Hand-over after the customer visit

The customer builds axis modules for one large packaging-machine manufacturer and needs a permanent magnet servo motor to drive them. Volume is 12,000 a year. The manufacturer reopens their prices every year, so they want a works cost of about $240 now and room to bring it down later.

**Duty**
- 2.7 N m lasting at standstill, 8.1 N m peak, and 1,100 W lasting at 6,000 rpm. It must withstand 7,500 rpm.
- Air at 0 to 40 °C, no fan, washdown nearby: IP65.
- Shaft load 375 N radial, 20 mm ahead of the mounting face, or 240 N axial, one at a time. The bearings should last 15,000 hours at 6,000 rpm.

**What it must fit**
- Flange 82 mm square, spigot 50 j6 x 2.5 mm, four M6 bolts on a 95 mm circle, put in from the motor's side. Apart from the connectors, nothing behind the flange may be wider.
- Plain shaft end 14 k6 x 30 mm with an M5 centre thread.
- Their drive: 600 V link, 3.1 A lasting, 12.4 A peak. It reads a one-turn absolute sine/cosine encoder and a KTY84 temperature sensor.
- Two M23 connectors, 9 and 10 contacts. Their cable plugs are 26 mm across and 60 mm long.

**Limits**
- At most 215 mm behind the mounting face, without cable plugs.
- At most 95 mm from the shaft axis, with the plugs in.
- Each cable can be set to leave forward, rearward or anywhere between.
- At most 4.5 kg; the modules ride on other axes.
- Connectors, encoder and temperature sensor can be changed without cutting or soldering a lead.

Our works machines, grinds, stamps, winds, moulds plastics and assembles. Regular suppliers cover castings, forgings, extrusions, heat treatment, coatings, springs, magnets, bearings, circuit boards and electronics.

---

### What the load and the drive ask

At 6,000 rpm, 1,100 W is 1.75 N m. The harder torque point is standstill: 2.7 N m from 3.1 A, or 0.87 N m/A with warm magnets. The 600 V link gives about 600/√2 = 424 V between leads, which limits the turns.

I put the bearing centres 18 and 136.5 mm behind the mounting face. The 375 N load then puts 375 x 156.5/118.5 = 495 N on the front bearing and 120 N on the rear one.

### Eighty millimetres of iron behind an 82 mm flange

The bolt axes lie 47.5 mm from the centre. A 7 mm scoop round each leaves 2 mm beside a 10 mm bolt head and brings the outside in to 40.5 mm radius. With 3.5 mm of wall, the stator can be 74 mm across.

Its bore is 41 mm and its stack 79.8 mm long. At 2.7 N m the air gap shear is 2.7/(2 x π/4 x 0.041² x 0.0798) = 13 kPa, reasonable without a fan.

A distributed winding would run smoothly, but its crossing end turns need about 25 mm at each end. Coils wound on single teeth stand out only 8.4 mm. The difference, 33 mm in all, is copper that makes no torque. It would have to crowd round the bearing hubs or use up the 20 mm that this layout leaves under the length limit. So I use twelve slots and eight poles. The magnets form two rows offset by 7.5°, half the 15° cogging period.

The stator's field alternates at 400 Hz, so its sheets are 0.35 mm M270-35A. The rotor's field is steady, and cheaper 0.5 mm M400-50A serves there. Both are stamped.

### A winding for 3.1 A

Each tooth has 47 turns of 0.63 mm wire, with four coils in series per phase. I estimate 57 V per 1,000 rpm, or 342 V at 6,000 rpm, inside the 424 V available. With N42UH magnets at 90 °C the estimate is 2.75 N m at 3.1 A. That margin is thin, so a weaker grade is out.

Copper loses about 3 x 3.1² x 2.05 = 59 W cold and some 85 W hot. Heat-conducting epoxy, poured under vacuum, carries it to the housing.

Slot insulation is usually creased film. At 144,000 liners a year, folding them singly costs too much, so I use an extruded PPSU channel cut to length. Its 0.5 mm wall takes room from the copper and makes the winding slightly warmer. A moulded PPS wedge closes each slot.

The 24 coil ends wrap on pins in the rear former. A ring-shaped FR4 board joins them, which replaces hand-made joints and sleeves.

### Holding the magnets at 7,500 rpm

A 9 g magnet at 18 mm radius pulls outward with 0.009 x 785² x 0.018 = 100 N. Eight in a row put 8 x 100/2π = 127 N of tension into the bandage. Over 39.5 x 0.3 mm that is 11 MPa, very little for aramid and epoxy. The wound rotor is 39.8 mm across and keeps a 0.6 mm running gap.

### One casting from flange to rear joint

An extruded body with a separate flange needs less tooling, but adds a joint, a seal and screws, and puts a fit between front bearing and stator. At 12,000 a year a die casting pays. Housing, rear shield and encoder cover are A380. In iron, an estimated 0.9 kg of castings would become about 2.4 kg and break the mass limit.

The stator bore is turned to within 0.03 mm of the front bearing's axis. The 74.1 mm stack shrinks into a 74 M7 bore. From 20 to 155 °C, aluminium outgrows steel by about 9.8 x 10⁻⁶ x 74 x 135 = 0.098 mm; the smallest interference is 0.10, if no sheet is under size. The sheets' outside needs a tolerance upward only from 74.1 mm, not set yet. Four cast ribs, locked in the resin, back up the shrink fit. They are unevenly spaced and enter notches in the front former, so the stator fits at only two angles, half a turn apart. The housing is the same both ways round, so either serves.

Where the corner lobes meet the flange, the metal would be thick enough to freeze porous. Eight blind cored holes in the mounting face thin it.

### Bearings, shaft and seal

A 6003 in front (6.0 kN) would last (6,000/495)³ million turns, about 5,000 h at 6,000 rpm. A 6004 (9.4 kN) gives about 19,000 h. It locates the shaft, between a lip and a bevelled circlip that takes up end play. The rear 6002 floats under a 90 N wave spring, so heat can lengthen the shaft.

The C45 shaft is weakest in the 13.4 mm grinding relief at the mounting face. It sees 375 x 20/236 = 32 MPa in bending and 17 MPa in shear at 8.1 N m. Tripled for the groove's corners, that is √(96² + 3 x 51²) = 130 MPa together; C45 endures about 250.

An FKM lip seal runs on a ground track, which at 6.2 m/s needs hardening to about 55 HRC; that isn't specified yet. O-rings seal the shield, the cover and both connector feet.

### Encoder, connectors and leads

The bought encoder has its own bearings and sits in a 1:3 taper in the shaft. A rigid bracket would force those bearings to follow every run-out, so a thin spring arm stops only its turning.

A straight connector with a 60 mm plug on a face 40.9 mm from the axis would reach at least 100.9 mm. Angled swivelling sockets reach 84.4 mm. Both stand on the shield, so all their leads meet in the encoder's room.

The phase leads plug into a header on the winding board, and the sensor slides into a plastic well. The encoder has its own plug, and the earth lead ends under a screw. The sensor's leads have no plug of their own, so it is changed together with the power socket.

### Building and opening it

1. Stack the stator, insulate, wind, fit the board and test.
2. Drop it into the hot housing and pot it, flange down.
3. Fit the front bearing, then guide the balanced rotor in from behind. Add the shaft circlip and seal.
4. Fit the shield and screw down the socket feet while the driver has a straight path. Snap in the wired heads.
5. Plug in the phases, fit sensor, earth lead and encoder, then close the cover.

For service, pry notches start the shield and cover, and an M5 jack screw, pressing on a loose pin in the encoder's bore, lifts it off its taper.

### Check against the brief

- **2.7 and 8.1 N m, within 3.1 and 12.4 A:** to be tested. Estimates are 2.75 and 10 N m with magnets at 90 °C. The board's links also need a trial at peak current.
- **1,100 W at 6,000 rpm, 40 °C air:** to be tested. The 342 V leaves room under 424 V, but the winding's own drop must be worked out.
- **7,500 rpm:** to be tested. Bandage stress is only 11 MPa, but a spin test must confirm the whole rotor.
- **Shaft loads, 15,000 h:** met for calculated bearing fatigue under the radial load, about 19,000 h. An outward pull of 240 N adds to the spring's 90 N; with an axial factor of about 1.6 that counts as 530 N and gives about 15,500 h, too close to call met: the bearing's maker must confirm it, or the spring become softer. Grease and seal life are to be tested.
- **Flange and shaft end:** met. Our lathe holds the spigot to 0.018 mm, but j6 allows only 0.016, so some would come out up to 0.002 mm too small. Every spigot is therefore gauged and any under 49.995 mm rejected, which costs some scrap. The shaft end is ground to between 14.001 and 14.012 mm; at a plain 14.000 it would be 0.001 mm under k6.
- **Bolts from the motor's side:** met, but tight beside the connector block, which stands 2.9 mm from the bolt axis. A full 5 mm key barely turns there; use one with a slimmer shank.
- **Nothing wider than the flange:** met at nominal size only, 82. The shield's plate, as wide as the flange, may come out 0.3 mm wider; it must shrink to the housing's 81.4. With its face 42 mm from the axis, the block under the connectors would stand out by 1 mm, so the face is milled at 40.9 mm; that too may come out 0.3 mm more, so it needs a limit of 41 mm.
- **215 mm behind the face:** met, 195.4 at the sockets' worst angle.
- **95 mm from the axis:** met on the connectors' side, 84.4; missed with a plug turned square to the shaft, which reaches over 100 mm sideways. The shield's die must wait until the customer says whether their module has room for that; if not, sockets with elbows shorter at front and back, set closer together, have to be worked out, as the present ones, back to back, are already only 1 mm apart.
- **Cables forward to rearward:** met. Each socket turns 240°. Beyond the 180° asked, the heads share room and one must be turned aside.
- **4.5 kg:** met, 3.6 kg estimated, perhaps 3.8 as built.
- **IP65:** to be tested.
- **Service without cutting or soldering:** met for the encoder. Missed for the temperature sensor alone: it is wired to the power socket and must be changed with it, until its leads get a plug. For the connectors, to be tested: a snapped-in head does not pull out again, so the screws of its foot must be reached past it; if they can't, the latch must be made to release.
- **Encoder, sensor and contacts:** met: one-turn absolute sine/cosine, KTY84, 9 and 10. The customer must confirm data protocol and pin order.
- **$240:** not costed, nor is the room to lower it later; a priced parts list must show both. Die castings, stamped sheets, extruded liners, the winding board and standard bearings serve it.

Sockets with shorter elbows are not in the model yet.

Two more points stay open. The cover's screw holes come within 1.1 mm of the sockets' lead ways, and the sockets' screw holes within 1.4 mm of the cover's seat, so the drill depths need limits: a break-through would leak. The encoder's position along the shaft depends on several lengths, held to 0.35 mm in all; the encoder's maker must say whether it bears that.

design.py (build123d, millimetres) builds the pieces and their assembly, and ends with product, the parts list, where each made piece names the folder of its shop programs. Its other words: bodies: what moves as one, the first standing still; joins: how the copies of a body hold; joints: a tree, each at 0 in the pose drawn; after: joints that move first; holds_by: the pair that keeps a setting, or hand, or load; flexible: thin and springy; stops: copies that meet at the end of a range; cables: drawn only; order: each copy with the way it comes from, and how far; show: about six seconds of the product at work; stands: false if it is held, hung or bolted down; mounted: what a wall, door or bench holds; in_place: wound, tied or threaded where it sits; yearly: how many are made in a year; spec: the ratings, loads, sizes and flows of such a product; drives: what moves each axis; tolerances: datums, sizes and fits that matter, by piece. Part 1 of 3:

FILE: design.py
"""Permanent magnet servo motor, 82 mm flange: 12 slots, 8 poles, 2.7 N m, 6,000 rpm.

The motor's own frame: z along the shaft, 0 at the flange face; x toward the sockets; y up.
"""
from functools import cache
from math import atan2, copysign, cos, degrees, hypot, radians, sin, tan

from build123d import *


# ---- Mounting face
FLANGE, FLANGE_T, FLANGE_CORNER = 82, 8, 8
EDGE_R, EDGE_RISE, EDGE_CROWN_R = 1, 1.4, 400   # its rear edge is rounded at the corners; the rounding runs out on an arc along each side
SPIGOT_D, SPIGOT_H = 50, 2.5                    # 50 j6 centring spigot
BOLT_CIRCLE, BOLT_HOLE = 95, 6.6                # for four M6 bolts
AXIS_HEIGHT = FLANGE / 2

# ---- Lengths behind the flange face
HOUSING_END, PLATE_END, SHIELD_END, RIM_END, COVER_END = -138.5, -143, -171.5, -175, -185.5

# ---- Outside of the housing
BODY, CROWN_R = 81.4, 150                       # across the crowned faces
SCOOP_R, SCOOP_FLARE = 7, 2                     # room for the bolt heads; its walls open by this angle
LOBE_R, ROOT_R = 2, 1.2
DRAFT, CORE_DRAFT = 1.5, 2.5                    # die casting, outside and inside
LEAD_IN = 0.5

# ---- Stator
SLOTS, SHEET, SHEETS = 12, 0.35, 228            # thin low-loss sheet: the field turns 400 times a second
STACK = SHEET * SHEETS
STACK_FRONT = -39
STACK_REAR = STACK_FRONT - STACK
STATOR_D, STATOR_BORE, SHRINK_FIT = 74, 41, 0.1     # in an M7 bore the stack stays tight to 155 C
TOOTH_W, SLOT_IN, SLOT_OUT, SLOT_MOUTH, SLOT_R = 5.5, 22, 33, 2.5, 0.8
SLOT_PITCH = 360 / SLOTS
PEG_R, PEG_D, PEG_L, PEG_HOLE = 34, 2, 3, 2.2   # two pegs set each former on the stack
FORMER_D, FORMER_BORE, FORMER_T, FORMER_WALL, FORMER_DRAFT, SLOT_FLARE = 70.4, 41.4, 3, 1.5, 1, 0.25
LINER_T, LINER_MOUTH, LINER_PLAY, LINER_PROUD = 0.5, 2.7, 0.08, 2.8     # a thin extruded profile in place of creased film
LINER_L = STACK + 2 * LINER_PROUD
COIL_IN, COIL_OUT, COIL_GAP, WIRE_D = 23.7, 31.5, 2, 0.63      # the winding needle passes in the gap between two coils
COIL_CORE_W = TOOTH_W + 2 * (LINER_PLAY + LINER_T)
COIL_FRONT, COIL_REAR = STACK_FRONT + FORMER_T, STACK_REAR - FORMER_T
SADDLE_H = 1.3                                  # the wire turns on it; its brim keeps the liners in
CHEEK_H, CHEEK_T, FRONT_CHEEK_W, REAR_CHEEK_W = 8, 1.4, 8, 5.8     # the wedges pass the rear cheeks and stop on the front ones
GATE_SUNK, GATE_FLAT_W = 0.5, 12.4              # room for what is left of a gate: a flat on each former's rim, and the wedge's rear end
WEDGE_BACK, WEDGE_PLAY, WEDGE_L = COIL_IN - 0.05, 0.03, STACK + 2 * FORMER_T - GATE_SUNK
COLLAR_H, NOTCH_W, NOTCH_H = 16, 3.2, 4         # the front former's rim, notched for the housing's ribs
RIM_H, BOARD_H, STAND_ARC, BOARD_KEY_ARC, BOARD_KEY_H = 7, 10, 10, 3.3, 3     # the rear former's rim, and the board's three stands
BLOCK_IN, BLOCK_OUT, BLOCK_W = COIL_OUT + 0.1, 34.4, 7.2        # a block on each tooth holds two terminal pins
PIN_D, PIN_L, PIN_FIT, PIN_IN, PIN_OUT, PIN_SIDE, WRAP_L = 1, 9, 0.06, 3.7, 33, 1.6, 2
BOARD_D, BOARD_BORE, BOARD_T = 70, 42, 1.6
BOARD_FRONT = STACK_REAR - BOARD_H
# On the board, angles count from the header. The keys stand unevenly, so that it goes on one way only.
BOARD_KEYS, BOARD_NOTCH_W, BOARD_NOTCH_H = (30, 150, 240), 2.3, 1.8
POUR_WAYS, POUR_D = (60, 90, 120, 180, 210, 270, 300, 330), 7   # scallops in its edge let the resin in
PIN_HOLE, LEAD_HOLE = 1.3, 1.4
LEAD_ANGLE, LEAD_R, LEAD_PITCH = 45, 25, 5      # the header of the three phases
HEADER_W, HEADER_T, HEADER_H, HEADER_WALL, HEADER_PIN = 14.6, 6, 15, 0.8, 1.1
PHASE_PLUG_L, PHASE_PLUG_IN = 15, 10
HEADER_TAIL, HEADER_PIN_IN, PLUG_CONTACT_D, PLUG_CONTACT_L = BOARD_T + 1, 6, 2.2, 12     # the pins under the header and inside the plug, and the plug's crimp sockets
WELL_TURN, WELL_R, WELL_D, WELL_BORE, WELL_HOLE = 30, 26, 4.4, 2.5, 4.6     # the sensor's well, between two coils
WELL_IN, WELL_OUT, WELL_COLLAR_D, WELL_COLLAR_T, WELL_DRAFT = 6.4, 15, 6.4, 3, 0.5      # the collar carries the gate, and stands out of the resin
SENSOR_D, SENSOR_L = 2.4, 24
HEAD_BORE, HEAD_FRONT = 71.8, -28               # room for the potted front winding head
RESIN_END, RESIN_SHRINK = -132, 0.02            # it covers the board and its pins

# ---- Rotor
POLES, ROWS, ROW_OFFSET = 8, 2, 7.5
ROTOR_SHEET, PACK_SHEETS = 0.5, 80              # the rotor's field is steady, so plain sheet serves
PACK = ROTOR_SHEET * PACK_SHEETS
ROTOR_REAR = STACK_FRONT - ROWS * PACK
CORE_D, PLATE_BORE = 33.2, 22
PLATE_PLAY, CORE_FIT = 0.03, 0.03               # the plates slide on cold and are bonded; the packs are keyed and pressed
SEAT_D = PLATE_BORE - PLATE_PLAY
CORE_BORE = SEAT_D - CORE_FIT
KEY_W, KEY_H, KEY_R = 3.9, 1, 0.3
KEYWAY_W, KEYWAY_FLOOR, KEYWAY_END = 4, 9.7, STACK_FRONT + 0.5
RIB_W, RIB_H = 0.8, 0.6
MAGNET_MID, MAGNET_EDGE, GLUE_LINE = 3, 1, 0.03
MAGNET_L = PACK - ROTOR_SHEET                   # a pack may come out one sheet short
ROTOR_D = CORE_D + 2 * MAGNET_MID
BANDAGE_T = 0.3
END_PLATE_T, END_PLATE_EDGE = 3, 0.3
BALANCE_HOLES, BALANCE_D, BALANCE_CIRCLE = 8, 3, 31

# ---- Bearings and seal
FRONT_BORE, FRONT_D, FRONT_W, FRONT_RING = 20, 42, 12, 27       # 6004-2Z C3, greased for life; plain rings
REAR_BORE, REAR_D, REAR_W, REAR_RING = 15, 32, 9, 20.4          # 6002-2Z C3, likewise
FRONT_AT, REAR_AT = -12, -132                   # the faces toward the shaft end
FRONT_BACK, REAR_BACK = FRONT_AT - FRONT_W, REAR_AT - REAR_W
SEAL_D, SEAL_W, SEAL_SUNK = 45, 7, 1.5          # DIN 3760 AS 20 x 45 x 7, sunk clear of a hub on the shaft's shoulder
SEAL_BACK = -SEAL_SUNK - SEAL_W
# A bevelled circlip wedges the front outer ring against its lip, and takes up 0.2 of scatter as it opens into its groove
BORE_CLIP_D, BORE_CLIP_T, BORE_GROOVE_D, BORE_GROOVE_W, BORE_GROOVE_UNDER, CLIP_BEVEL = 43.8, 1.65, 45, 1.55, 0.4, 15
SHAFT_CLIP_T, SHAFT_GROOVE_D, SHAFT_GROOVE_W = 1.2, 19, 1.3     # DIN 471, 20
FRONT_HUB_D, FRONT_HUB_END, FRONT_LIP_D, FRONT_WALL = 51, -26.5, 37, 5
HUB_RIBS, HUB_RIB_T, HUB_RIB_END = (0, 75, 180, 255), 4.5, -26  # unevenly set: they clock the stator
# Where a lobe meets the flange, solid metal would be 11 thick and freeze porous; a core pin from the flange face thins it
LOBE_CORE_AT, LOBE_CORE_D, LOBE_CORE_L = (21.5, 34.2), 5.5, 20
BORE_DRAFT, CAST_BORE = 0.7, 73.5               # the long core, at the open end
WAVE_D, WAVE_BORE, WAVE_T, WAVE_FREE, WAVE_FITTED, WAVE_SQUEEZE, WAVES = 31.6, 24.8, 0.4, 3.8, 2, 0.04, 3

# ---- Shaft
SHAFT_D, SHAFT_L = 14.01, 30                    # 14 k6 x 30, drawn inside its band
CENTRE_THREAD, CENTRE_THREAD_L, CENTRE_DRILL, CENTRE_DRILL_L = 5, 12.5, 4.2, 17     # DIN 332 DS M5
CENTRE_CONE_D = 8.1
COLLAR_D, NECK_D, TAIL_END_D = 25, 19, 14
TRACK_D, TRACK_END = 19.8, -8.6                 # the seal's track; the bearing passes over it without touching
TRACK_LEAD_D, TRACK_LEAD_L = 17.6, 2.5          # lead-in for the lips to DIN 3760
COLLAR_END = STACK_FRONT + END_PLATE_T
SEAT_END = ROTOR_REAR - END_PLATE_T - 2
SHAFT_END = -148
RELIEF_W, RELIEF_H = 1.5, 0.3                   # run-out for the grinding wheel
TAPER_D, TAPER_L, TAPER = 8.5, 6, 1 / 3         # the encoder's 1:3 seat
TAPER_CENTRE_D = 9.2                            # a 60 degree centre in its mouth, on which the journals are ground
TAPER_POCKET, DRAW_THREAD_L, DRAW_DRILL_L = 8, 18, 22

# ---- Rear shield
BARREL_D, BARREL_DRAFT = 70, 1
SHIELD_SCREW_X, SHIELD_SCREW_Y = 22.5, 35
COVER_CIRCLE, EAR_D, BLEND_R = 74, 7.6, 2
PAD_X, PAD_W, PAD_PITCH, PAD_Z, PAD_END, PAD_CORNER = 40.9, 26, 34, -156, -169.5, 4.5     # just inside the flange's width; the cutter grazes the plate
PAD_HOLE, PAD_HOLE_L, PAD_SCREWS, PAD_STOCK, PAD_POCKET = 17.6, 27, 19.8, 0.5, 7.4
PLATE_CORE_AT, PLATE_CORE_D, PLATE_CORE_L = (34.7, 21.5), 4, 7   # cored where the plate meets the pad
PILOT_D, PILOT_L, PILOT_BORE, PILOT_PLAY = 75, 5.5, 68.5, 0.02
REAR_HUB_D, REAR_HUB_END, SHAFT_WAY_D = 39.5, -131.5, 22
WEB_FRONT, WEB_REAR = -142, -145
SEAT_FLOOR = REAR_BACK - WAVE_FITTED
ROOM_D, COVER_SEAT_D, COVER_SEAT_L = 62.4, 63, 5.5
WINDOW_PLAY, WELL_WAY_D = 0.8, 6                # the header's and the well's ways through the web
PHASE_LEAD_D, SENSOR_LEAD_D, SIGNAL_LEAD_D = 1.9, 1.1, 0.9
POST_X, POST_Y, POST_D, POST_END, POST_TAP = 5.5, 25, 6.4, -156, (7, 8.6)    # for the torque arm
PRY_W, PRY_H, PRY_IN = 6, 1.5, 2                # a notch for a lever under each joint
EARTH_R, EARTH_ANGLE, EARTH_D, EARTH_END = 25.3, 160, 9, -149     # left bare of paint
CORD, GROOVE_H, GROOVE_W = 1.5, 1.15, 2.1       # O-rings and their grooves
# An O-ring in each seat keeps the outer ring from creeping round when the aluminium is warm
FRONT_CREEP_AT, REAR_CREEP_AT = FRONT_AT - FRONT_W / 2, REAR_AT - REAR_W / 2
FRONT_CREEP_D, REAR_CREEP_D = (d + 2 * GROOVE_H + 0.2 for d in (FRONT_D, REAR_D))
CAST_R = 1

# ---- Encoder cover
CUP_D, CUP_EDGE, CUP_WALL, RIM_EDGE = 60, 3.5, 2.5, 0.8
COVER_PILOT_L, COVER_PILOT_BORE, COVER_PLAY = 5, 56.4, 0.06

# ---- Encoder and torque arm
ARM_T, ARM_D, ARM_BORE, ARM_BEND, ARM_CORNER = 0.3, 36, 29, 1.2, 2
ARM_AT, ARM_LEG = -147.3, 19.5                  # the ring's rear face, and the legs' inner faces from the axis
SIDE_LEG_W, FOOT_LEG_W, ARM_EDGE = 10, 17.6, 3.3
ARM_SCREW_AT = -160
ENCODER_D, ENCODER_L, ENCODER_SHAFT_D, ENCODER_FRONT, ENCODER_PAD = 36.5, 30, 10, -150, 7
DRAW_SCREW_AT = -172
JACK_THREAD, JACK_THREAD_L = 5, 8               # in the encoder's shaft: an M5 jack screw lifts it off the taper
PLUG_ANGLE, PLUG_Z, PLUG_W, PLUG_T, PLUG_L, PLUG_IN, PLUG_GRIP = -125, -173, 11.5, 3.4, 5.5, 4, 0.04
WIRE_PITCH = 1.25
LUG_T, LUG_L, LUG_BARREL, LUG_HOLE = 0.8, 13, 3.2, 4.3
LOCK_WASHER_T, LOCK_TEETH = 0.5, 11             # DIN 6798 A 4.3

# ---- Sockets, M23 x 1; z from the pad, x toward the mouth
FOOT, FOOT_H, SOCKET_NECK_D, SOCKET_NECK_H, SWIVEL_D = 25.7, 6, 21, 11, 17
ELBOW_W, ELBOW_LEAN, ELBOW_LOW, ELBOW_CROWN = 25.4, 1, 11.5, 14.5   # each cheek leans in toward the neck; the crown stands over the mouth's axis
ELBOW_TOP_R, ELBOW_LOW_R, HEEL, ELBOW_FRONT, NOSE_D = 4.5, 5.5, 16.5, 21, 25.4
# From the swivel to the mouth: x, how far the section has become round, and how far the chin has risen
NOSE_ROWS = ((0, 0, 0), (5, 0.05, 0), (10, 0.25, 0.05), (14, 0.55, 0.2), (18, 0.85, 0.55), (ELBOW_FRONT, 1, 1))
SEAM_X, SEAM_W, SEAM_H = 2.5, 0.4, 0.15         # the elbow's parting line
ELBOW_WALL = 2.8
SWIVEL_PLAY, SWIVEL_WALL, SWIVEL_TIP, SWIVEL_SEAL_AT = 0.04, 1.5, 0.5, 5.4
SNAP_AT, SNAP_T, SNAP_W, SNAP_CATCH, SNAP_GAP, SNAP_PLAY = 2.4, 0.8, 1.2, 0.5, 2, 0.03      # the ring that latches the head in its foot
POWER_H, FEEDBACK_H = 29, 24.5                  # the mouths' axes above the pad
MOUTH_THREAD, MOUTH_COLLAR_D, COLLAR_L, THREAD_L, MOUTH_END, MOUTH_BORE = 23, 24.6, 3.5, 9, 38, 19
INSERT_BACK, INSERT_FRONT, CONTACT_BACK, CONTACT_TIP = 17, 28, 14, 36
SWIVEL, STOP_ARC = 240, 20
POWER_DROOP = 15
FEEDBACK_DROOP = 10

# ---- Screws: thread, head across, head high
M3, M4 = (3, 5.6, 2.4), (4, 8, 3.1)
CLEARANCE = {3: 3.4, 4: 4.5}
TAP_DRILL = {3: 2.5, 4: 3.3}
SHIELD_SCREW_L, COVER_SCREW_L, FOOT_SCREW_L, ARM_SCREW_L, EARTH_SCREW_L, DRAW_SCREW_L = 12, 12, 12, 6, 8, 40
SHIELD_TAP, COVER_TAP, FOOT_TAP = (9.5, 12), (9.3, 10.8), (6.8, 8.3)   # thread and drill depth; the cover's holes stop short of the sockets' ways, and the sockets' of the cover's seat


def polar(r, angle):
    return r * cos(radians(angle)), r * sin(radians(angle))


def slope(angle):
    return tan(radians(angle))


BOLTS = [polar(BOLT_CIRCLE / 2, a) for a in (45, 135, 225, 315)]
LOBE_CORES = [(i * x, j * y) for x, y in (LOBE_CORE_AT, LOBE_CORE_AT[::-1]) for i in (1, -1) for j in (1, -1)]
SHIELD_SCREWS = [(i * SHIELD_SCREW_X, j * SHIELD_SCREW_Y) for i, j in ((1, 1), (-1, 1), (-1, -1), (1, -1))]
COVER_SCREWS = [polar(COVER_CIRCLE / 2, a) for a in (45, 135, 225, 315)]
POSTS = [(i * POST_X, j * POST_Y) for i, j in ((1, 1), (-1, 1), (-1, -1), (1, -1))]
ARM_SIDES = [Rot(0, 0, angle) * Pos(ARM_LEG, 0, ARM_SCREW_AT) * Rot(0, 90, 0) for angle in (0, 180)]
EARTH = polar(EARTH_R, EARTH_ANGLE)
PADS = [PAD_PITCH / 2, -PAD_PITCH / 2]
FOOT_SCREWS = [(i * PAD_SCREWS / 2, j * PAD_SCREWS / 2) for i, j in ((1, 1), (-1, 1), (-1, -1), (1, -1))]
PAD_FACE = Plane.YZ.offset(PAD_X)
PEGS = [(PEG_R, 0), (-PEG_R, 0)]
# Each coil has a start and an end; on the board, the first tooth lies half a pitch from the header.
TOOTH_PINS = [(PIN_OUT, PIN_SIDE), (PIN_OUT, -PIN_SIDE)]
BOARD_PINS = [polar(hypot(x, y), SLOT_PITCH * (0.5 - k) + degrees(atan2(y, x))) for k in range(SLOTS) for x, y in TOOTH_PINS]
POLE_ROW = [(0, k * LEAD_PITCH) for k in (1, 0, -1)]
LEAD_PADS = [(LEAD_R, y) for x, y in POLE_ROW]
WELL = polar(WELL_R, WELL_TURN)
POWER_CONTACTS = [polar(5.6, a) for a in (30, 90, 150, 210)]
AUXILIARY_CONTACTS = [polar(6.4, a) for a in (255, 285, 315, 345)] + [(0, 0)]
FEEDBACK_CONTACTS = [polar(6, 22.5 + 45 * k) for k in range(8)] + [(2, 0), (-2, 0)]


# ---- Sketches and tools that several pieces share

def half_section(*points, round_at=(), radius=CAST_R):
    """Half of a round piece's section, from (radius, z) corners; the corners numbered in round_at are rounded."""
    with BuildSketch(Plane.XZ) as section:
        with BuildLine():
            Polyline(*points, close=True)
        make_face()
        if round_at:
            fillet([section.vertices().sort_by_distance((*points[k], 0))[0] for k in round_at], radius)
    return section.sketch


def tapped_hole(d, thread, drilled):
    """A blind tapped hole with its countersink and the drill's point, going down from z = 0."""
    r, core = d / 2, TAP_DRILL[d] / 2
    with BuildPart() as hole:
        revolve(half_section((0, 0), (r + 0.2, 0), (r, -0.2), (r, -thread), (core, -thread), (core, -drilled), (0, -drilled - core / slope(70))))
    return hole.part


def crowned_square(across, crown_r):
    with BuildSketch() as square:
        Rectangle(2 * across, 2 * across)
        for angle in (0, 90, 180, 270):
            with Locations(Location(polar(across / 2 - crown_r, angle), angle + 180)):
                Circle(crown_r, mode=Mode.INTERSECT)
    return square.sketch


def body_outline(across, edge):
    """Four crowned faces, and a scoop at each corner that lets a key reach the flange bolt."""
    with BuildSketch() as scoop:
        with BuildLine():
            touch = polar(SCOOP_R, 135 + SCOOP_FLARE)
            wall = PolarLine(touch, 3 * SCOOP_R, 45 + SCOOP_FLARE)
            ThreePointArc(touch, (-SCOOP_R, 0), (touch[0], -touch[1]))
            Polyline(wall @ 1, ((wall @ 1).X, -(wall @ 1).Y), (touch[0], -touch[1]))
        make_face()
    with BuildSketch() as outline:
        add(crowned_square(across, CROWN_R))
        with PolarLocations(BOLT_CIRCLE / 2, 4, 45):
            add(scoop.sketch, mode=Mode.SUBTRACT)
        fillet(outline.vertices().group_by(lambda v: round(hypot(v.X, v.Y), 2))[-1], edge)
    return outline.sketch


def eared_outline():
    """The barrel with the four ribs of the cover screws."""
    with BuildSketch() as outline:
        Circle(BARREL_D / 2)
        with PolarLocations(COVER_CIRCLE / 2 - EAR_D / 2, 4, 45):
            SlotCenterToCenter(EAR_D, EAR_D)
        fillet([v for v in outline.vertices() if abs(hypot(v.X, v.Y) - BARREL_D / 2) < 0.01 and abs(v.Y) > 1], BLEND_R)
    return outline.sketch


def drafted(outline, start, end, angle):
    """A prism from z = start to end that narrows by the angle on the way."""
    with BuildPart() as prism:
        extrude(Plane.XY.offset(start) * outline, amount=abs(end - start), dir=(0, 0, end - start))
        draft(prism.faces().filter_by(Plane.XY, reverse=True), Plane.XY.offset(start), angle if end > start else -angle)
    return prism.part


def slot_half_width(at):
    return at * slope(SLOT_PITCH / 2) - TOOTH_W / 2 / cos(radians(SLOT_PITCH / 2))


def slot_outline(inset=0):
    """One winding slot on the x axis, between two parallel-sided teeth."""
    with BuildSketch() as slot:
        Polygon(*[(at, side * slot_half_width(at)) for at, side in ((SLOT_IN, -1), (SLOT_OUT, -1), (SLOT_OUT, 1), (SLOT_IN, 1))], align=None)
        fillet(slot.vertices(), SLOT_R)
        if inset:
            offset(amount=-inset)
    return slot.sketch


def toothed_ring(outside, bore):
    with BuildSketch() as ring:
        Circle(outside / 2)
        Circle(bore / 2, mode=Mode.SUBTRACT)
        with PolarLocations(0, SLOTS, SLOT_PITCH / 2):
            add(slot_outline(), mode=Mode.SUBTRACT)
        with PolarLocations(SLOT_IN - 1, SLOTS, SLOT_PITCH / 2):
            Rectangle(4, SLOT_MOUTH, mode=Mode.SUBTRACT)
    return ring.sketch


def ring_groove(d, at):
    """An O-ring's groove in a bore."""
    return about_axis([(d / 2, at + GROOVE_W / 2), (d / 2, at - GROOVE_W / 2)])


def clip_flank(r):
    """Height of the bevel of the bore's circlip and of its groove, above the bearing's face."""
    return BORE_GROOVE_W - (r - FRONT_D / 2) * slope(CLIP_BEVEL)


def cast_bore_r(z):
    return CAST_BORE / 2 - (z - HOUSING_END) * slope(BORE_DRAFT)


def pilot_section(d, root, length):
    """The outside of a spigot that stands on z = root, with its O-ring groove and lead-in, from root to tip."""
    r, mid, tip = d / 2, root + length / 2, root + length
    return [(r, root), (r, mid - GROOVE_W / 2), (r - GROOVE_H, mid - GROOVE_W / 2), (r - GROOVE_H, mid + GROOVE_W / 2), (r, mid + GROOVE_W / 2), (r, tip - LEAD_IN), (r - LEAD_IN, tip)]


# ---- Turned contours as (radius, z), each from its open end inward

FRONT_BORES = [
    (SEAL_D / 2 + LEAD_IN, SPIGOT_H), (SEAL_D / 2, SPIGOT_H - 1), (SEAL_D / 2, SEAL_BACK), (FRONT_D / 2 + LEAD_IN, SEAL_BACK),
    (FRONT_D / 2, SEAL_BACK - LEAD_IN), (FRONT_D / 2, FRONT_BACK), (FRONT_LIP_D / 2, FRONT_BACK), (FRONT_LIP_D / 2, FRONT_HUB_END)]
CLIP_GROOVE = [
    (FRONT_D / 2, FRONT_AT + BORE_GROOVE_W), (BORE_GROOVE_D / 2, FRONT_AT + clip_flank(BORE_GROOVE_D / 2)), (BORE_GROOVE_D / 2, FRONT_AT - BORE_GROOVE_UNDER)]
PILOT_SEAT_END = HOUSING_END + PILOT_L + 1
STATOR_BORES = [
    (PILOT_D / 2 + LEAD_IN, HOUSING_END), (PILOT_D / 2, HOUSING_END + 1), (PILOT_D / 2, PILOT_SEAT_END), (STATOR_D / 2, PILOT_SEAT_END + 2),
    (STATOR_D / 2, STACK_FRONT), (HEAD_BORE / 2, STACK_FRONT), (HEAD_BORE / 2, HEAD_FRONT), (HEAD_BORE / 2 - 1.5, HEAD_FRONT + 1.5)]
REAR_BORES = [
    (REAR_D / 2 + LEAD_IN, REAR_HUB_END), (REAR_D / 2, REAR_HUB_END - LEAD_IN), (REAR_D / 2, SEAT_FLOOR), (SHAFT_WAY_D / 2, SEAT_FLOOR), (SHAFT_WAY_D / 2, WEB_REAR)]
COVER_SEAT = [
    (COVER_SEAT_D / 2 + LEAD_IN, SHIELD_END), (COVER_SEAT_D / 2, SHIELD_END + 1), (COVER_SEAT_D / 2, SHIELD_END + COVER_SEAT_L), (COVER_SEAT_D / 2 - 1.5, SHIELD_END + COVER_SEAT_L + 1.5)]
SHAFT_FRONT = [
    (SHAFT_D / 2 - LEAD_IN, SHAFT_L), (SHAFT_D / 2, SHAFT_L - LEAD_IN), (SHAFT_D / 2, 0), (TRACK_LEAD_D / 2, 0), (TRACK_D / 2, -TRACK_LEAD_L),
    (TRACK_D / 2, TRACK_END), (FRONT_BORE / 2, TRACK_END - LEAD_IN), (FRONT_BORE / 2, FRONT_BACK), (COLLAR_D / 2 - 0.3, FRONT_BACK), (COLLAR_D / 2, FRONT_BACK - 0.3), (COLLAR_D / 2, COLLAR_END)]
SHAFT_REAR = [
    (TAIL_END_D / 2 - LEAD_IN, SHAFT_END), (TAIL_END_D / 2, SHAFT_END + LEAD_IN), (TAIL_END_D / 2, REAR_BACK - 1.5), (REAR_BORE / 2, REAR_BACK - 0.5),
    (REAR_BORE / 2, REAR_AT), (NECK_D / 2 - 0.3, REAR_AT), (NECK_D / 2, REAR_AT + 0.3), (NECK_D / 2, SEAT_END), (SEAT_D / 2 - LEAD_IN, SEAT_END),
    (SEAT_D / 2, SEAT_END + 1.5), (SEAT_D / 2, COLLAR_END)]
# Grooves in the shaft: diameter at the bottom, lower z, width.
SHAFT_GROOVES = [
    (SHAFT_D - 2 * RELIEF_H, 0, RELIEF_W),
    (SHAFT_GROOVE_D, FRONT_AT, SHAFT_GROOVE_W), (FRONT_BORE - 2 * RELIEF_H, FRONT_BACK, RELIEF_W),
    (PLATE_BORE - 2 * RELIEF_H, COLLAR_END - RELIEF_W, RELIEF_W), (REAR_BORE - 2 * RELIEF_H, REAR_AT - RELIEF_W, RELIEF_W)]
TAPER_SMALL_D = TAPER_D - TAPER_L * TAPER
CENTRE_L = (TAPER_CENTRE_D - TAPER_D) / (2 * slope(30) - TAPER)
TAPER_SEAT = [(TAPER_CENTRE_D / 2, SHAFT_END), ((TAPER_D - CENTRE_L * TAPER) / 2, SHAFT_END + CENTRE_L), (TAPER_SMALL_D / 2, SHAFT_END + TAPER_L)]


def about_axis(contour):
    """The section of the room inside a bore's contour, or of the solid inside a shaft's."""
    return half_section((0, contour[0][1]), *contour, (0, contour[-1][1]))


# ---- Pieces that the shop makes

def front_room(start, inset=0):
    """The section of the ring-shaped room between the cast bore and the bearing hub, from z = start to the front wall."""
    floor, hub_end, hub = -FRONT_WALL - inset, FRONT_HUB_END - inset, FRONT_HUB_D / 2 + inset
    return half_section((0, start), (cast_bore_r(start) - inset, start), (cast_bore_r(floor) - inset, floor), (hub + (floor - hub_end) * slope(CORE_DRAFT), floor),
                        (hub, hub_end), (0, hub_end), round_at=(2, 3, 4), radius=1.5)


def hub_ribs(grown=0):
    with BuildPart() as ribs:
        with BuildSketch(Plane.XY.offset(-FRONT_WALL + 1)):
            with Locations(*[Location(polar((FRONT_HUB_D + CAST_BORE) / 4 - 0.5, angle), angle) for angle in HUB_RIBS]):
                Rectangle(14, HUB_RIB_T + 2 * grown)
        extrude(amount=HUB_RIB_END + FRONT_WALL - 1 - grown, taper=CORE_DRAFT)
    return ribs.part


def rounded_flange():
    """A blank a little larger than the flange, whose rounded rear edge cuts only the corners."""
    with BuildPart() as blank:
        with BuildSketch() as outline:
            add(crowned_square(FLANGE + 2 * EDGE_RISE, EDGE_CROWN_R))
            fillet(outline.vertices(), FLANGE_CORNER)
        extrude(amount=-FLANGE_T)
        fillet(blank.edges().group_by(Axis.Z)[0], EDGE_R)
    return blank.part


@cache
def housing_shell():
    """The housing's outside and its cored front room, before any bore."""
    with BuildPart() as shell:
        with BuildSketch(Plane.XY.offset(-FLANGE_T)):
            Rectangle(FLANGE + 10, FLANGE + 10)
        extrude(amount=FLANGE_T)
        extrude(Plane.XY.offset(-FLANGE_T) * body_outline(BODY, LOBE_R), amount=HOUSING_END + FLANGE_T)
        fillet(shell.faces().filter_by(Plane.XY).sort_by(Axis.Z)[1].inner_wires()[0].edges(), ROOT_R)
        # The flange's rim, drafted toward the machine
        with BuildSketch(Plane.XY.offset(-FLANGE_T), mode=Mode.PRIVATE) as rim:
            RectangleRounded(FLANGE, FLANGE, FLANGE_CORNER)
        flange = extrude(rim.sketch, amount=FLANGE_T, taper=DRAFT, mode=Mode.PRIVATE) & rounded_flange()
        outside = flange + extrude(rim.sketch, amount=HOUSING_END, mode=Mode.PRIVATE)
        add(outside, mode=Mode.INTERSECT)
        revolve(about_axis([(SPIGOT_D / 2 - LEAD_IN, SPIGOT_H), (SPIGOT_D / 2, SPIGOT_H - LEAD_IN), (SPIGOT_D / 2, 0)]))
        # The long core leaves the bearing hub standing on the front wall
        revolve(front_room(HOUSING_END), mode=Mode.SUBTRACT)
        add(hub_ribs())
    return shell.part


def core_pins(places, face, d, depth, stock):
    """Blind cored holes that go down from a face, through any stock that stands on it."""
    with BuildPart() as pins:
        with Locations(*[Location((x, y, face + stock), (180, 0, 0)) for x, y in places]):
            Cone(d / 2 + stock * slope(CORE_DRAFT), d / 2 - depth * slope(CORE_DRAFT), depth + stock, align=(Align.CENTER, Align.CENTER, Align.MIN))
        fillet(pins.edges().group_by(Axis.Z)[0], CAST_R)
    return pins.part


def lobe_cores(stock=0):
    return core_pins(LOBE_CORES, 0, LOBE_CORE_D, LOBE_CORE_L, stock)


def plate_cores(stock=0):
    return core_pins([(PLATE_CORE_AT[0], j * PLATE_CORE_AT[1]) for j in (1, -1)], HOUSING_END, PLATE_CORE_D, PLATE_CORE_L, stock)


def make_housing():
    with BuildPart() as housing:
        add(housing_shell())
        add(lobe_cores(), mode=Mode.SUBTRACT)
        revolve(about_axis(FRONT_BORES), mode=Mode.SUBTRACT)
        revolve(about_axis(CLIP_GROOVE), mode=Mode.SUBTRACT)
        revolve(ring_groove(FRONT_CREEP_D, FRONT_CREEP_AT), mode=Mode.SUBTRACT)
        revolve(about_axis(STATOR_BORES), mode=Mode.SUBTRACT)
        with BuildSketch():
            with Locations(*BOLTS):
                Circle(BOLT_HOLE / 2)
        extrude(amount=-FLANGE_T - ROOT_R, mode=Mode.SUBTRACT)
        with Locations(*[Location((x, y, HOUSING_END), (180, 0, 0)) for x, y in SHIELD_SCREWS]):
            add(tapped_hole(4, *SHIELD_TAP), mode=Mode.SUBTRACT)
    return housing.part


def encoder_room():
    floor_r = ROOM_D / 2 - (WEB_REAR - SHIELD_END) * slope(2)
    with BuildPart() as room:
        revolve(Rot(0, 0, 180) * half_section((0, SHIELD_END), (ROOM_D / 2, SHIELD_END), (floor_r, WEB_REAR), (0, WEB_REAR), round_at=(2,)))
    return room.part


def socket_ways():
    """The two cored holes that lead from the encoder's room to the sockets, and a pocket that thins the wall between them."""
    with BuildPart() as ways:
        with Locations(*[Location((PAD_X + PAD_STOCK, y, PAD_Z), (0, -90, 0)) for y in PADS]):
            Cone(PAD_HOLE / 2, PAD_HOLE / 2 - PAD_HOLE_L * slope(CORE_DRAFT), PAD_HOLE_L, align=(Align.CENTER, Align.CENTER, Align.MIN))
        with BuildSketch(PAD_FACE.offset(PAD_STOCK)):
            with Locations((0, PAD_Z)):
                RectangleRounded(PAD_PITCH - PAD_W, PAD_W - 3, 2.5)
        extrude(amount=-PAD_POCKET, taper=CORE_DRAFT + 1)
    return ways.part


@cache
def shield_shell():
    """The shield's plate, barrel, hub and cored rooms, before any cut."""
    with BuildPart() as shell:
        add(drafted(body_outline(FLANGE, LOBE_R / 2), PLATE_END, HOUSING_END, DRAFT))
        add(drafted(eared_outline(), SHIELD_END, PLATE_END, -BARREL_DRAFT))
        foot = BARREL_D / 2 + (PLATE_END - SHIELD_END) * slope(BARREL_DRAFT)    # the blend from barrel to plate
        revolve(half_section((BARREL_D / 2, SHIELD_END), (foot, PLATE_END), (foot + 2, PLATE_END), (foot + 2, PLATE_END + 1), (0, PLATE_END + 1), (0, SHIELD_END), round_at=(1,)))
        # The block under the sockets, as cast; its face is milled
        side, lean = (PAD_PITCH + PAD_W) / 2 + 0.2, (PLATE_END - PAD_END) * slope(BARREL_DRAFT)
        with BuildSketch(Plane.YZ.offset(COVER_SCREWS[0][0] - 1)) as block:
            Polygon((-side - lean, PLATE_END), (-side, PAD_END), (side, PAD_END), (side + lean, PLATE_END), align=None)
            fillet(block.vertices().group_by(Axis.Y)[0], PAD_CORNER)
        extrude(amount=PAD_X + PAD_STOCK - COVER_SCREWS[0][0] + 1)
        revolve(about_axis(pilot_section(PILOT_D - PILOT_PLAY, HOUSING_END, PILOT_L)))
        # Toward the winding: a ring-shaped room round the bearing hub
        lean = (REAR_HUB_END - WEB_FRONT) * slope(CORE_DRAFT + 1)
        revolve(about_axis([(REAR_HUB_D / 2 + lean, REAR_HUB_END), (REAR_HUB_D / 2 + lean, WEB_FRONT)]))
        revolve(half_section((REAR_HUB_D / 2, REAR_HUB_END), (REAR_HUB_D / 2 + lean, WEB_FRONT), (PILOT_BORE / 2 - lean, WEB_FRONT), (PILOT_BORE / 2, REAR_HUB_END),
                             round_at=(1, 2), radius=1.5), mode=Mode.SUBTRACT)
        # The encoder's room, with the posts of the torque arm and the earth boss
        add(encoder_room(), mode=Mode.SUBTRACT)
        bosses = [(Location((x, copysign(POST_Y + 2, y)), 90), POST_D, POST_END) for x, y in POSTS] + [(Location(polar(EARTH_R + 2, EARTH_ANGLE), EARTH_ANGLE), EARTH_D, EARTH_END)]
        for place, d, end in bosses:
            with BuildSketch(Plane.XY.offset(end)):
                with Locations(place):
                    SlotCenterToCenter(4, d)
            extrude(amount=WEB_REAR + 1 - end, taper=-CORE_DRAFT)
        # The winding's header and the sensor's well stand through the web, so the shield goes on one way only
        with BuildSketch(Plane.XY.offset(WEB_REAR - CAST_R)):
            with Locations(Location(polar(LEAD_R, LEAD_ANGLE), LEAD_ANGLE)):
                RectangleRounded(HEADER_T + 2 * WINDOW_PLAY, HEADER_W + 2 * WINDOW_PLAY, 2)
            with Locations(polar(WELL_R, LEAD_ANGLE - WELL_TURN)):
                Circle(WELL_WAY_D / 2)
        extrude(amount=WEB_FRONT - WEB_REAR + 2 * CAST_R, dir=(0, 0, 1), taper=-CORE_DRAFT, mode=Mode.SUBTRACT)
        for face, edge, way in ((HOUSING_END, FLANGE / 2, -1), (SHIELD_END, BARREL_D / 2, 1)):
            with BuildSketch(Plane.XY.offset(face)):
                with Locations((0, -edge)):
                    RectangleRounded(PRY_W, 2 * PRY_IN, CAST_R)
            extrude(amount=way * PRY_H, taper=2 * CORE_DRAFT, mode=Mode.SUBTRACT)
        add(socket_ways(), mode=Mode.SUBTRACT)
        add(plate_cores(), mode=Mode.SUBTRACT)
    return shell.part


def make_rear_shield():
    with BuildPart() as shield:
        add(shield_shell())
        split(bisect_by=PAD_FACE, keep=Keep.BOTTOM)
        revolve(about_axis(REAR_BORES), mode=Mode.SUBTRACT)
        revolve(ring_groove(REAR_CREEP_D, REAR_CREEP_AT), mode=Mode.SUBTRACT)
        revolve(about_axis(COVER_SEAT), mode=Mode.SUBTRACT)
        with BuildSketch(Plane.XY.offset(PLATE_END)):
            with Locations(*SHIELD_SCREWS):
                Circle(CLEARANCE[4] / 2)
        extrude(amount=HOUSING_END - PLATE_END, mode=Mode.SUBTRACT)
        with BuildSketch(Plane.XY.offset(EARTH_END)):
            with Locations(EARTH):
                Circle(M4[0] / 2)
        extrude(amount=WEB_FRONT - EARTH_END, mode=Mode.SUBTRACT)
        with Locations(*[Location((x, y, POST_END), (180, 0, 0)) for x, y in POSTS]):
            add(tapped_hole(3, *POST_TAP), mode=Mode.SUBTRACT)
        with Locations(*[Location((x, y, SHIELD_END), (180, 0, 0)) for x, y in COVER_SCREWS]):
            add(tapped_hole(3, *COVER_TAP), mode=Mode.SUBTRACT)
        with Locations(*[Location((PAD_X, pad + y, PAD_Z + z), (0, 90, 0)) for pad in PADS for y, z in FOOT_SCREWS]):
            add(tapped_hole(3, *FOOT_TAP), mode=Mode.SUBTRACT)
    return shield.part


def make_encoder_cover():
    tip, floor = SHIELD_END + COVER_PILOT_L, COVER_END + CUP_WALL
    with BuildPart() as cover:
        add(drafted(eared_outline(), SHIELD_END, RIM_END, DRAFT))
        fillet(cover.faces().sort_by(Axis.Z)[0].edges(), RIM_EDGE)
        top_r = CUP_D / 2 - (RIM_END - COVER_END) * slope(DRAFT) / 2
        revolve(half_section((0, RIM_END), (CUP_D - top_r, RIM_END), (top_r, COVER_END), (0, COVER_END), round_at=(2,), radius=CUP_EDGE))
        fillet(cover.edges().filter_by(GeomType.CIRCLE).filter_by(lambda e: abs(e.radius - CUP_D + top_r) < 0.01), 0.6)
        revolve(about_axis(pilot_section(COVER_SEAT_D - COVER_PLAY, SHIELD_END, COVER_PILOT_L)))
        floor_r = COVER_PILOT_BORE / 2 - (tip - floor) * slope(CORE_DRAFT)
        revolve(half_section((0, tip), (COVER_PILOT_BORE / 2, tip), (floor_r, floor), (0, floor), round_at=(2,), radius=1.5), mode=Mode.SUBTRACT)
        with BuildSketch(Plane.XY.offset(SHIELD_END)):
            with Locations(*COVER_SCREWS):
                Circle(CLEARANCE[3] / 2)
        extrude(amount=RIM_END - SHIELD_END, taper=-DRAFT, mode=Mode.SUBTRACT)
    return cover.part


def make_shaft():
    with BuildPart() as shaft:
        revolve(about_axis(SHAFT_FRONT))
        revolve(about_axis(SHAFT_REAR))
        for d, z, w in SHAFT_GROOVES:
            revolve(half_section((d / 2, z), (d / 2 + 1, z), (d / 2 + 1, z + w), (d / 2, z + w)), mode=Mode.SUBTRACT)
        # Two keyways, opposite for balance, open toward the rear
        for side in (0, 180):
            with BuildSketch(Plane.YZ.rotated((0, 0, side)).offset(KEYWAY_FLOOR)):
                with Locations((0, (KEYWAY_END + SEAT_END) / 2)):
                    SlotCenterToCenter(KEYWAY_END - SEAT_END, KEYWAY_W, rotation=90)
            extrude(amount=SEAT_D / 2 - KEYWAY_FLOOR + 1, mode=Mode.SUBTRACT)
        # Tapped centre hole in the drive end
        r, core = CENTRE_THREAD / 2, CENTRE_DRILL / 2
        revolve(half_section((0, SHAFT_L), (CENTRE_CONE_D / 2, SHAFT_L), (r, SHAFT_L - (CENTRE_CONE_D / 2 - r) / slope(30)), (r, SHAFT_L - CENTRE_THREAD_L),
                             (core, SHAFT_L - CENTRE_THREAD_L), (core, SHAFT_L - CENTRE_DRILL_L), (0, SHAFT_L - CENTRE_DRILL_L - core / slope(70))), mode=Mode.SUBTRACT)
        # Taper seat of the encoder, and the thread of its central screw
        r, core, small = M4[0] / 2, TAP_DRILL[4] / 2, TAPER_SMALL_D / 2
        pocket = SHAFT_END + TAPER_POCKET
        revolve(half_section((0, SHAFT_END), *TAPER_SEAT, (small, pocket), (r, pocket + (small - r) / slope(70)),
                             (r, SHAFT_END + DRAW_THREAD_L), (core, SHAFT_END + DRAW_THREAD_L), (core, SHAFT_END + DRAW_DRILL_L),
                             (0, SHAFT_END + DRAW_DRILL_L + core / slope(70))), mode=Mode.SUBTRACT)
    return shaft.part


def make_stator_lamination():
    with BuildPart() as lamination:
        extrude(toothed_ring(STATOR_D + SHRINK_FIT, STATOR_BORE), amount=SHEET)
        with Locations(*PEGS):
            Hole(PEG_HOLE / 2)
    return lamination.part


def make_rotor_lamination():
    """The poles stand half the rows' offset off the two keys, so a pack that is turned over gives the second row."""
    with BuildPart() as lamination:
        with BuildSketch():
            Circle(CORE_D / 2)
            with PolarLocations(CORE_D / 2, POLES, 180 / POLES - ROW_OFFSET / 2):
                RectangleRounded(2 * RIB_H, RIB_W, RIB_W / 3)
            Circle(CORE_BORE / 2, mode=Mode.SUBTRACT)
            with PolarLocations(CORE_BORE / 2, 2):
                RectangleRounded(2 * KEY_H, KEY_W, KEY_R)
        extrude(amount=ROTOR_SHEET)
    return lamination.part


def liner_section():
    """A channel that lies on the slot's floor and flanks, with a lip behind each tooth tip."""
    with BuildSketch() as section:
        add(slot_outline(LINER_PLAY))
        add(slot_outline(LINER_PLAY + LINER_T), mode=Mode.SUBTRACT)
        with Locations((SLOT_IN, 0)):
            Rectangle(2, LINER_MOUTH, mode=Mode.SUBTRACT)
    return section.sketch


def make_slot_liner():
    with BuildPart() as liner:
        extrude(liner_section(), amount=LINER_L)
    return liner.part


def make_slot_wedge():
    """Slid in behind the liner's lips after winding: it shuts the slot, and keeps the wire 3 mm from the tooth tips."""
    with BuildPart() as wedge:
        with BuildSketch():
            add(slot_outline(LINER_PLAY + LINER_T + WEDGE_PLAY))
            split(bisect_by=Plane.YZ.offset(WEDGE_BACK), keep=Keep.BOTTOM)
        extrude(amount=WEDGE_L)
    return wedge.part


def rim_section(low, high):
    """The former's drafted rim, between two heights."""
    sides = [(FORMER_D / 2 - FORMER_WALL + (z - FORMER_T) * slope(FORMER_DRAFT), FORMER_D / 2 - (z - FORMER_T) * slope(FORMER_DRAFT)) for z in (low, high)]
    return half_section((sides[0][0], low), (sides[0][1], low), (sides[1][1], high), (sides[1][0], high))


def former_base(cheek_w, rim_h):
    """What both formers have: a pegged plate that takes the liners' ends, and on each tooth a cored saddle between a cheek and the rim."""
    start, end = COIL_IN - CHEEK_T / 2, FORMER_D / 2 - FORMER_WALL + 0.5
    with BuildPart() as base:
        extrude(toothed_ring(FORMER_D, FORMER_BORE), amount=FORMER_T)
        with BuildSketch():     # the liners' lead-in
            with PolarLocations(0, SLOTS, SLOT_PITCH / 2):
                add(slot_outline(-SLOT_FLARE))
        extrude(amount=FORMER_T / 2, taper=15, mode=Mode.SUBTRACT)
        revolve(rim_section(FORMER_T, rim_h))
        with BuildSketch(Plane.YZ):     # the flat for the gate
            flat = FORMER_D / 2 - GATE_SUNK
            Polygon((flat, 0), (FORMER_D, 0), (FORMER_D, rim_h), (flat - (rim_h - FORMER_T) * slope(FORMER_DRAFT), rim_h), (flat, FORMER_T), align=None)
        extrude(amount=GATE_FLAT_W / 2, both=True, mode=Mode.SUBTRACT)
        with BuildSketch(Plane.XY.offset(FORMER_T)):
            with PolarLocations(COIL_IN - 0.1 - CHEEK_T / 2, SLOTS):
                RectangleRounded(CHEEK_T, cheek_w, 0.4)
        extrude(amount=CHEEK_H - FORMER_T, taper=FORMER_DRAFT)
        for k in range(SLOTS):
            with BuildSketch(Plane.YZ.rotated((0, 0, k * SLOT_PITCH)).offset(start)):
                with Locations((0, FORMER_T)):
                    SlotOverall(COIL_CORE_W, 2 * SADDLE_H)
                    Rectangle(2 * COIL_CORE_W, 2 * SADDLE_H, align=(Align.CENTER, Align.MAX), mode=Mode.SUBTRACT)
        extrude(amount=end - start)
        with BuildSketch():
            with PolarLocations((COIL_IN + COIL_OUT) / 2 - 0.5, SLOTS):
                SlotOverall(COIL_OUT - COIL_IN + 0.5, TOOTH_W / 2)
        extrude(amount=FORMER_T - 0.2, taper=3, mode=Mode.SUBTRACT)
        with Locations(*PEGS):
            Cone(PEG_D / 2 - PEG_L * slope(FORMER_DRAFT), PEG_D / 2, PEG_L, align=(Align.CENTER, Align.CENTER, Align.MAX))
        chamfer(base.edges().group_by(Axis.Z)[0], 0.3)
    return base.part


@cache
def make_end_former():
    """Insulates the front of the stack. The notches in its tall rim go over the housing's ribs, and clock the stator."""
    floor = COLLAR_H - NOTCH_H
    with BuildPart() as former:
        add(former_base(FRONT_CHEEK_W, COLLAR_H))
        with BuildSketch(Plane.YZ):     # keeps the rim's wall even behind the gate's flat
            inner = FORMER_D / 2 - FORMER_WALL - GATE_SUNK
            Polygon((inner, FORMER_T), (inner + 1, FORMER_T), (inner + 1, COLLAR_H), (inner + (COLLAR_H - FORMER_T) * slope(FORMER_DRAFT), COLLAR_H), align=None)
        extrude(amount=GATE_FLAT_W / 2, both=True)
        for angle in HUB_RIBS:
            with BuildSketch(Plane.YZ.rotated((0, 0, angle)).offset(FORMER_D / 2 - 2 * FORMER_WALL)):
                side = [(NOTCH_W / 2, floor), (NOTCH_W / 2 + 0.1, COLLAR_H - 1), (NOTCH_W / 2 + 1, COLLAR_H)]
                Polygon(*side, *[(-y, z) for y, z in side[::-1]], align=None)
        extrude(amount=3 * FORMER_WALL, mode=Mode.SUBTRACT)
    return former.part


@cache
def make_terminal_former():
    """Insulates the rear of the stack, and carries the terminal pins and the board. The resin runs in over its low rim."""
    with BuildPart() as former:
        add(former_base(REAR_CHEEK_W, RIM_H))
        with BuildSketch(mode=Mode.PRIVATE) as outline:
            RectangleRounded(BLOCK_OUT - BLOCK_IN, BLOCK_W, 0.4)
        block = drafted(outline.sketch, FORMER_T, RIM_H, FORMER_DRAFT)
        with PolarLocations((BLOCK_IN + BLOCK_OUT) / 2, SLOTS):
            add(block)
        with BuildSketch(Plane.XY.offset(RIM_H)):
            with PolarLocations(0, SLOTS):
                with Locations(*TOOTH_PINS):
                    Circle((PIN_D - PIN_FIT) / 2)
        extrude(amount=-PIN_IN, mode=Mode.SUBTRACT)
        for angle in BOARD_KEYS:
            for low, high, arc in ((RIM_H, BOARD_H, STAND_ARC), (BOARD_H, BOARD_H + BOARD_KEY_H, BOARD_KEY_ARC)):
                revolve(Rot(0, 0, angle - LEAD_ANGLE - arc / 2) * rim_section(low, high), revolution_arc=arc)
    return former.part

def make_sensor_well():
    """A closed tube from between two coils to the encoder's room: 0.9 of solid plastic parts the sensor from the winding. Its collar rests on the board at z = 0."""
    r, bore, lean = WELL_D / 2, WELL_BORE / 2, slope(WELL_DRAFT)
    floor = r - bore - WELL_IN
    mouth = bore + (WELL_OUT - floor) * lean
    with BuildPart() as well:
        revolve(half_section((0, -WELL_IN), (r - WELL_IN * lean, -WELL_IN), (r, 0), (WELL_COLLAR_D / 2, 0), (WELL_COLLAR_D / 2, WELL_COLLAR_T), (mouth + 1, WELL_COLLAR_T),
                             (mouth + 1 - WELL_OUT * lean, WELL_OUT), (mouth + 0.3, WELL_OUT), (mouth, WELL_OUT - 1), (bore, floor), (0, floor), round_at=(1,), radius=1.5))
    return well.part


def make_rotor_end_plate():
    r, bore, edge = ROTOR_D / 2, PLATE_BORE / 2, END_PLATE_EDGE
    with BuildPart() as plate:
        revolve(half_section((bore + edge, 0), (r, 0), (r, END_PLATE_T - edge), (r - edge, END_PLATE_T), (bore + edge, END_PLATE_T), (bore, END_PLATE_T - edge), (bore, edge)))
        with Locations((0, 0, END_PLATE_T)):
            with PolarLocations(BALANCE_CIRCLE / 2, BALANCE_HOLES):
                Hole(BALANCE_D / 2)
    return plate.part


def arm_ring():
    """The flat part of the torque arm, up to where its four legs begin to bend."""
    with BuildSketch() as ring:
        Circle(ARM_D / 2)
        Rectangle(2 * (ARM_LEG - ARM_BEND), SIDE_LEG_W)
        Rectangle(FOOT_LEG_W, 2 * (ARM_LEG - ARM_BEND))
        Circle(ARM_BORE / 2, mode=Mode.SUBTRACT)
    return ring.sketch


def make_torque_arm():
    """A ring with two pairs of leaves bent along the shaft: one pair on the encoder gives in x, the other on the shield in y, the ring in z, and none in turning."""
    mid, leg, foot = ARM_T / 2, ARM_LEG + ARM_T / 2, POST_END - ARM_AT - ARM_T / 2
    start = [(ARM_LEG - ARM_BEND - 1, mid), (leg, mid)]
    legs = ((Plane.XZ, SIDE_LEG_W, [*start, (leg, ARM_SCREW_AT - ARM_AT - ARM_EDGE)]), (Plane.YZ, FOOT_LEG_W, [*start, (leg, foot), (POST_Y + ARM_EDGE, foot)]))
    with BuildPart() as arm:
        extrude(arm_ring(), amount=ARM_T)
        for plane, width, path in legs:
            with BuildSketch(plane):
                with BuildLine():
                    FilletPolyline(*path, radius=ARM_BEND + mid)
                trace(line_width=ARM_T)
                mirror(about=Plane.YZ)
            extrude(amount=width / 2, both=True)
        fillet(arm.edges().filter_by(Axis.X).group_by(Axis.Z)[0] + arm.edges().filter_by(Axis.Z).group_by(lambda e: round(abs(e.center().Y), 2))[-1], ARM_CORNER)
        with Locations(*POSTS):
            Hole(CLEARANCE[3] / 2)
        with Locations(Plane.YZ * Pos(0, ARM_SCREW_AT - ARM_AT)):
            Hole(CLEARANCE[3] / 2)
    return arm.part


def board_outline():
    with BuildSketch() as outline:
        Circle(BOARD_D / 2)
        Circle(BOARD_BORE / 2, mode=Mode.SUBTRACT)
        with Locations(*[polar(BOARD_D / 2, angle) for angle in POUR_WAYS]):
            Circle(POUR_D / 2, mode=Mode.SUBTRACT)
        with Locations(*[Location(polar(BOARD_D / 2, angle), angle) for angle in BOARD_KEYS]):
            RectangleRounded(2 * BOARD_NOTCH_H, BOARD_NOTCH_W, 0.6, mode=Mode.SUBTRACT)
        with Locations(WELL):
            Circle(WELL_HOLE / 2, mode=Mode.SUBTRACT)
    return outline.sketch


def make_connection_board():
    with BuildPart() as board:
        extrude(board_outline(), amount=BOARD_T)
        for places, d in ((BOARD_PINS, PIN_HOLE), (LEAD_PADS, LEAD_HOLE)):
            with Locations(*places):
                Hole(d / 2)
    return board.part


# ---- Winding, magnets and resin: bought as material, and laid in place

@cache
def make_coil():
    """47 turns round the tooth on the x axis; each end is wrapped round its terminal pin."""
    build = COIL_OUT * slope(SLOT_PITCH / 2) - COIL_GAP / 2 - COIL_CORE_W / 2
    core_l, wrap = COIL_FRONT - COIL_REAR + 2 * SADDLE_H, STACK_REAR - RIM_H - 0.2
    outside = Plane.YZ.offset(COIL_OUT) * Pos(0, STACK_FRONT - STACK / 2)
    with BuildPart() as coil:
        with BuildSketch(outside):
            RectangleRounded(COIL_CORE_W + 2 * build, core_l + 2 * build, SADDLE_H + build)
        extrude(amount=COIL_IN - COIL_OUT, taper=SLOT_PITCH / 2)
        with BuildSketch(outside):
            RectangleRounded(COIL_CORE_W, core_l, SADDLE_H)
        extrude(amount=COIL_IN - COIL_OUT, mode=Mode.SUBTRACT)
        with BuildSketch(Plane.YZ.offset(COIL_OUT)):
            with Locations(*[(y, wrap - WIRE_D) for x, y in TOOTH_PINS]):
                Circle(WIRE_D / 2)
        extrude(amount=WIRE_D)
        with BuildSketch(Plane.XY.offset(wrap)):
            with Locations(*TOOTH_PINS):
                Circle(PIN_D / 2 + WIRE_D)
                Circle(PIN_D / 2, mode=Mode.SUBTRACT)
        extrude(amount=-WRAP_L)
    return coil.part


def make_rod(d, length):
    with BuildPart() as rod:
        Cylinder(d / 2, length, align=(Align.CENTER, Align.CENTER, Align.MIN))
        chamfer(rod.edges().filter_by(GeomType.CIRCLE), d / 4)
    return rod.part


def phase_plug_outline(grip):
    """Three poles in a row along y; a cut corner keys it."""
    t, w = HEADER_T - 2 * HEADER_WALL + grip, HEADER_W - 2 * HEADER_WALL + grip
    with BuildSketch() as outline:
        Rectangle(t, w)
        chamfer(outline.vertices().sort_by_distance((t, w, 0))[0], 1.2)
    return outline.sketch


def make_phase_header():
    with BuildPart() as header:
        with BuildSketch():
            RectangleRounded(HEADER_T, HEADER_W, 1)
        extrude(amount=HEADER_H)
        chamfer(header.faces().sort_by(Axis.Z)[-1].edges(), 0.3)
        extrude(Plane.XY.offset(HEADER_H) * phase_plug_outline(0), amount=-PHASE_PLUG_IN, mode=Mode.SUBTRACT)
        with Locations(*POLE_ROW):
            Hole(HEADER_PIN / 2)
    return header.part


def make_header_contact():
    return Pos(0, 0, -HEADER_TAIL) * make_rod(HEADER_PIN, HEADER_TAIL + HEADER_H - PHASE_PLUG_IN + HEADER_PIN_IN)


def make_phase_plug():
    with BuildPart() as plug:
        extrude(phase_plug_outline(PLUG_GRIP), amount=PHASE_PLUG_L)
        with Locations(*POLE_ROW):
            Hole(PLUG_CONTACT_D / 2)
    return plug.part


def make_plug_contact():
    with BuildPart() as contact:
        Cylinder(PLUG_CONTACT_D / 2, PLUG_CONTACT_L, align=(Align.CENTER, Align.CENTER, Align.MIN))
        Hole((HEADER_PIN - PLUG_GRIP) / 2, HEADER_PIN_IN + 1)
    return contact.part


# Places of the stator's pieces, in the motor's frame
FLIP = Rot(180, 0, 0)
TEETH = [Rot(0, 0, k * SLOT_PITCH) for k in range(SLOTS)]
FRONT_FORMER, REAR_FORMER = Pos(0, 0, STACK_FRONT), Pos(0, 0, STACK_REAR) * FLIP
PIN_PLACES = [REAR_FORMER * tooth * Pos(x, y, RIM_H - PIN_IN) for tooth in TEETH for x, y in TOOTH_PINS]
BOARD_PLACE = Pos(0, 0, BOARD_FRONT) * Rot(0, 0, LEAD_ANGLE) * FLIP
HEADER_PLACE, WELL_PLACE = BOARD_PLACE * Pos(LEAD_R, 0, BOARD_T), BOARD_PLACE * Pos(*WELL, BOARD_T)
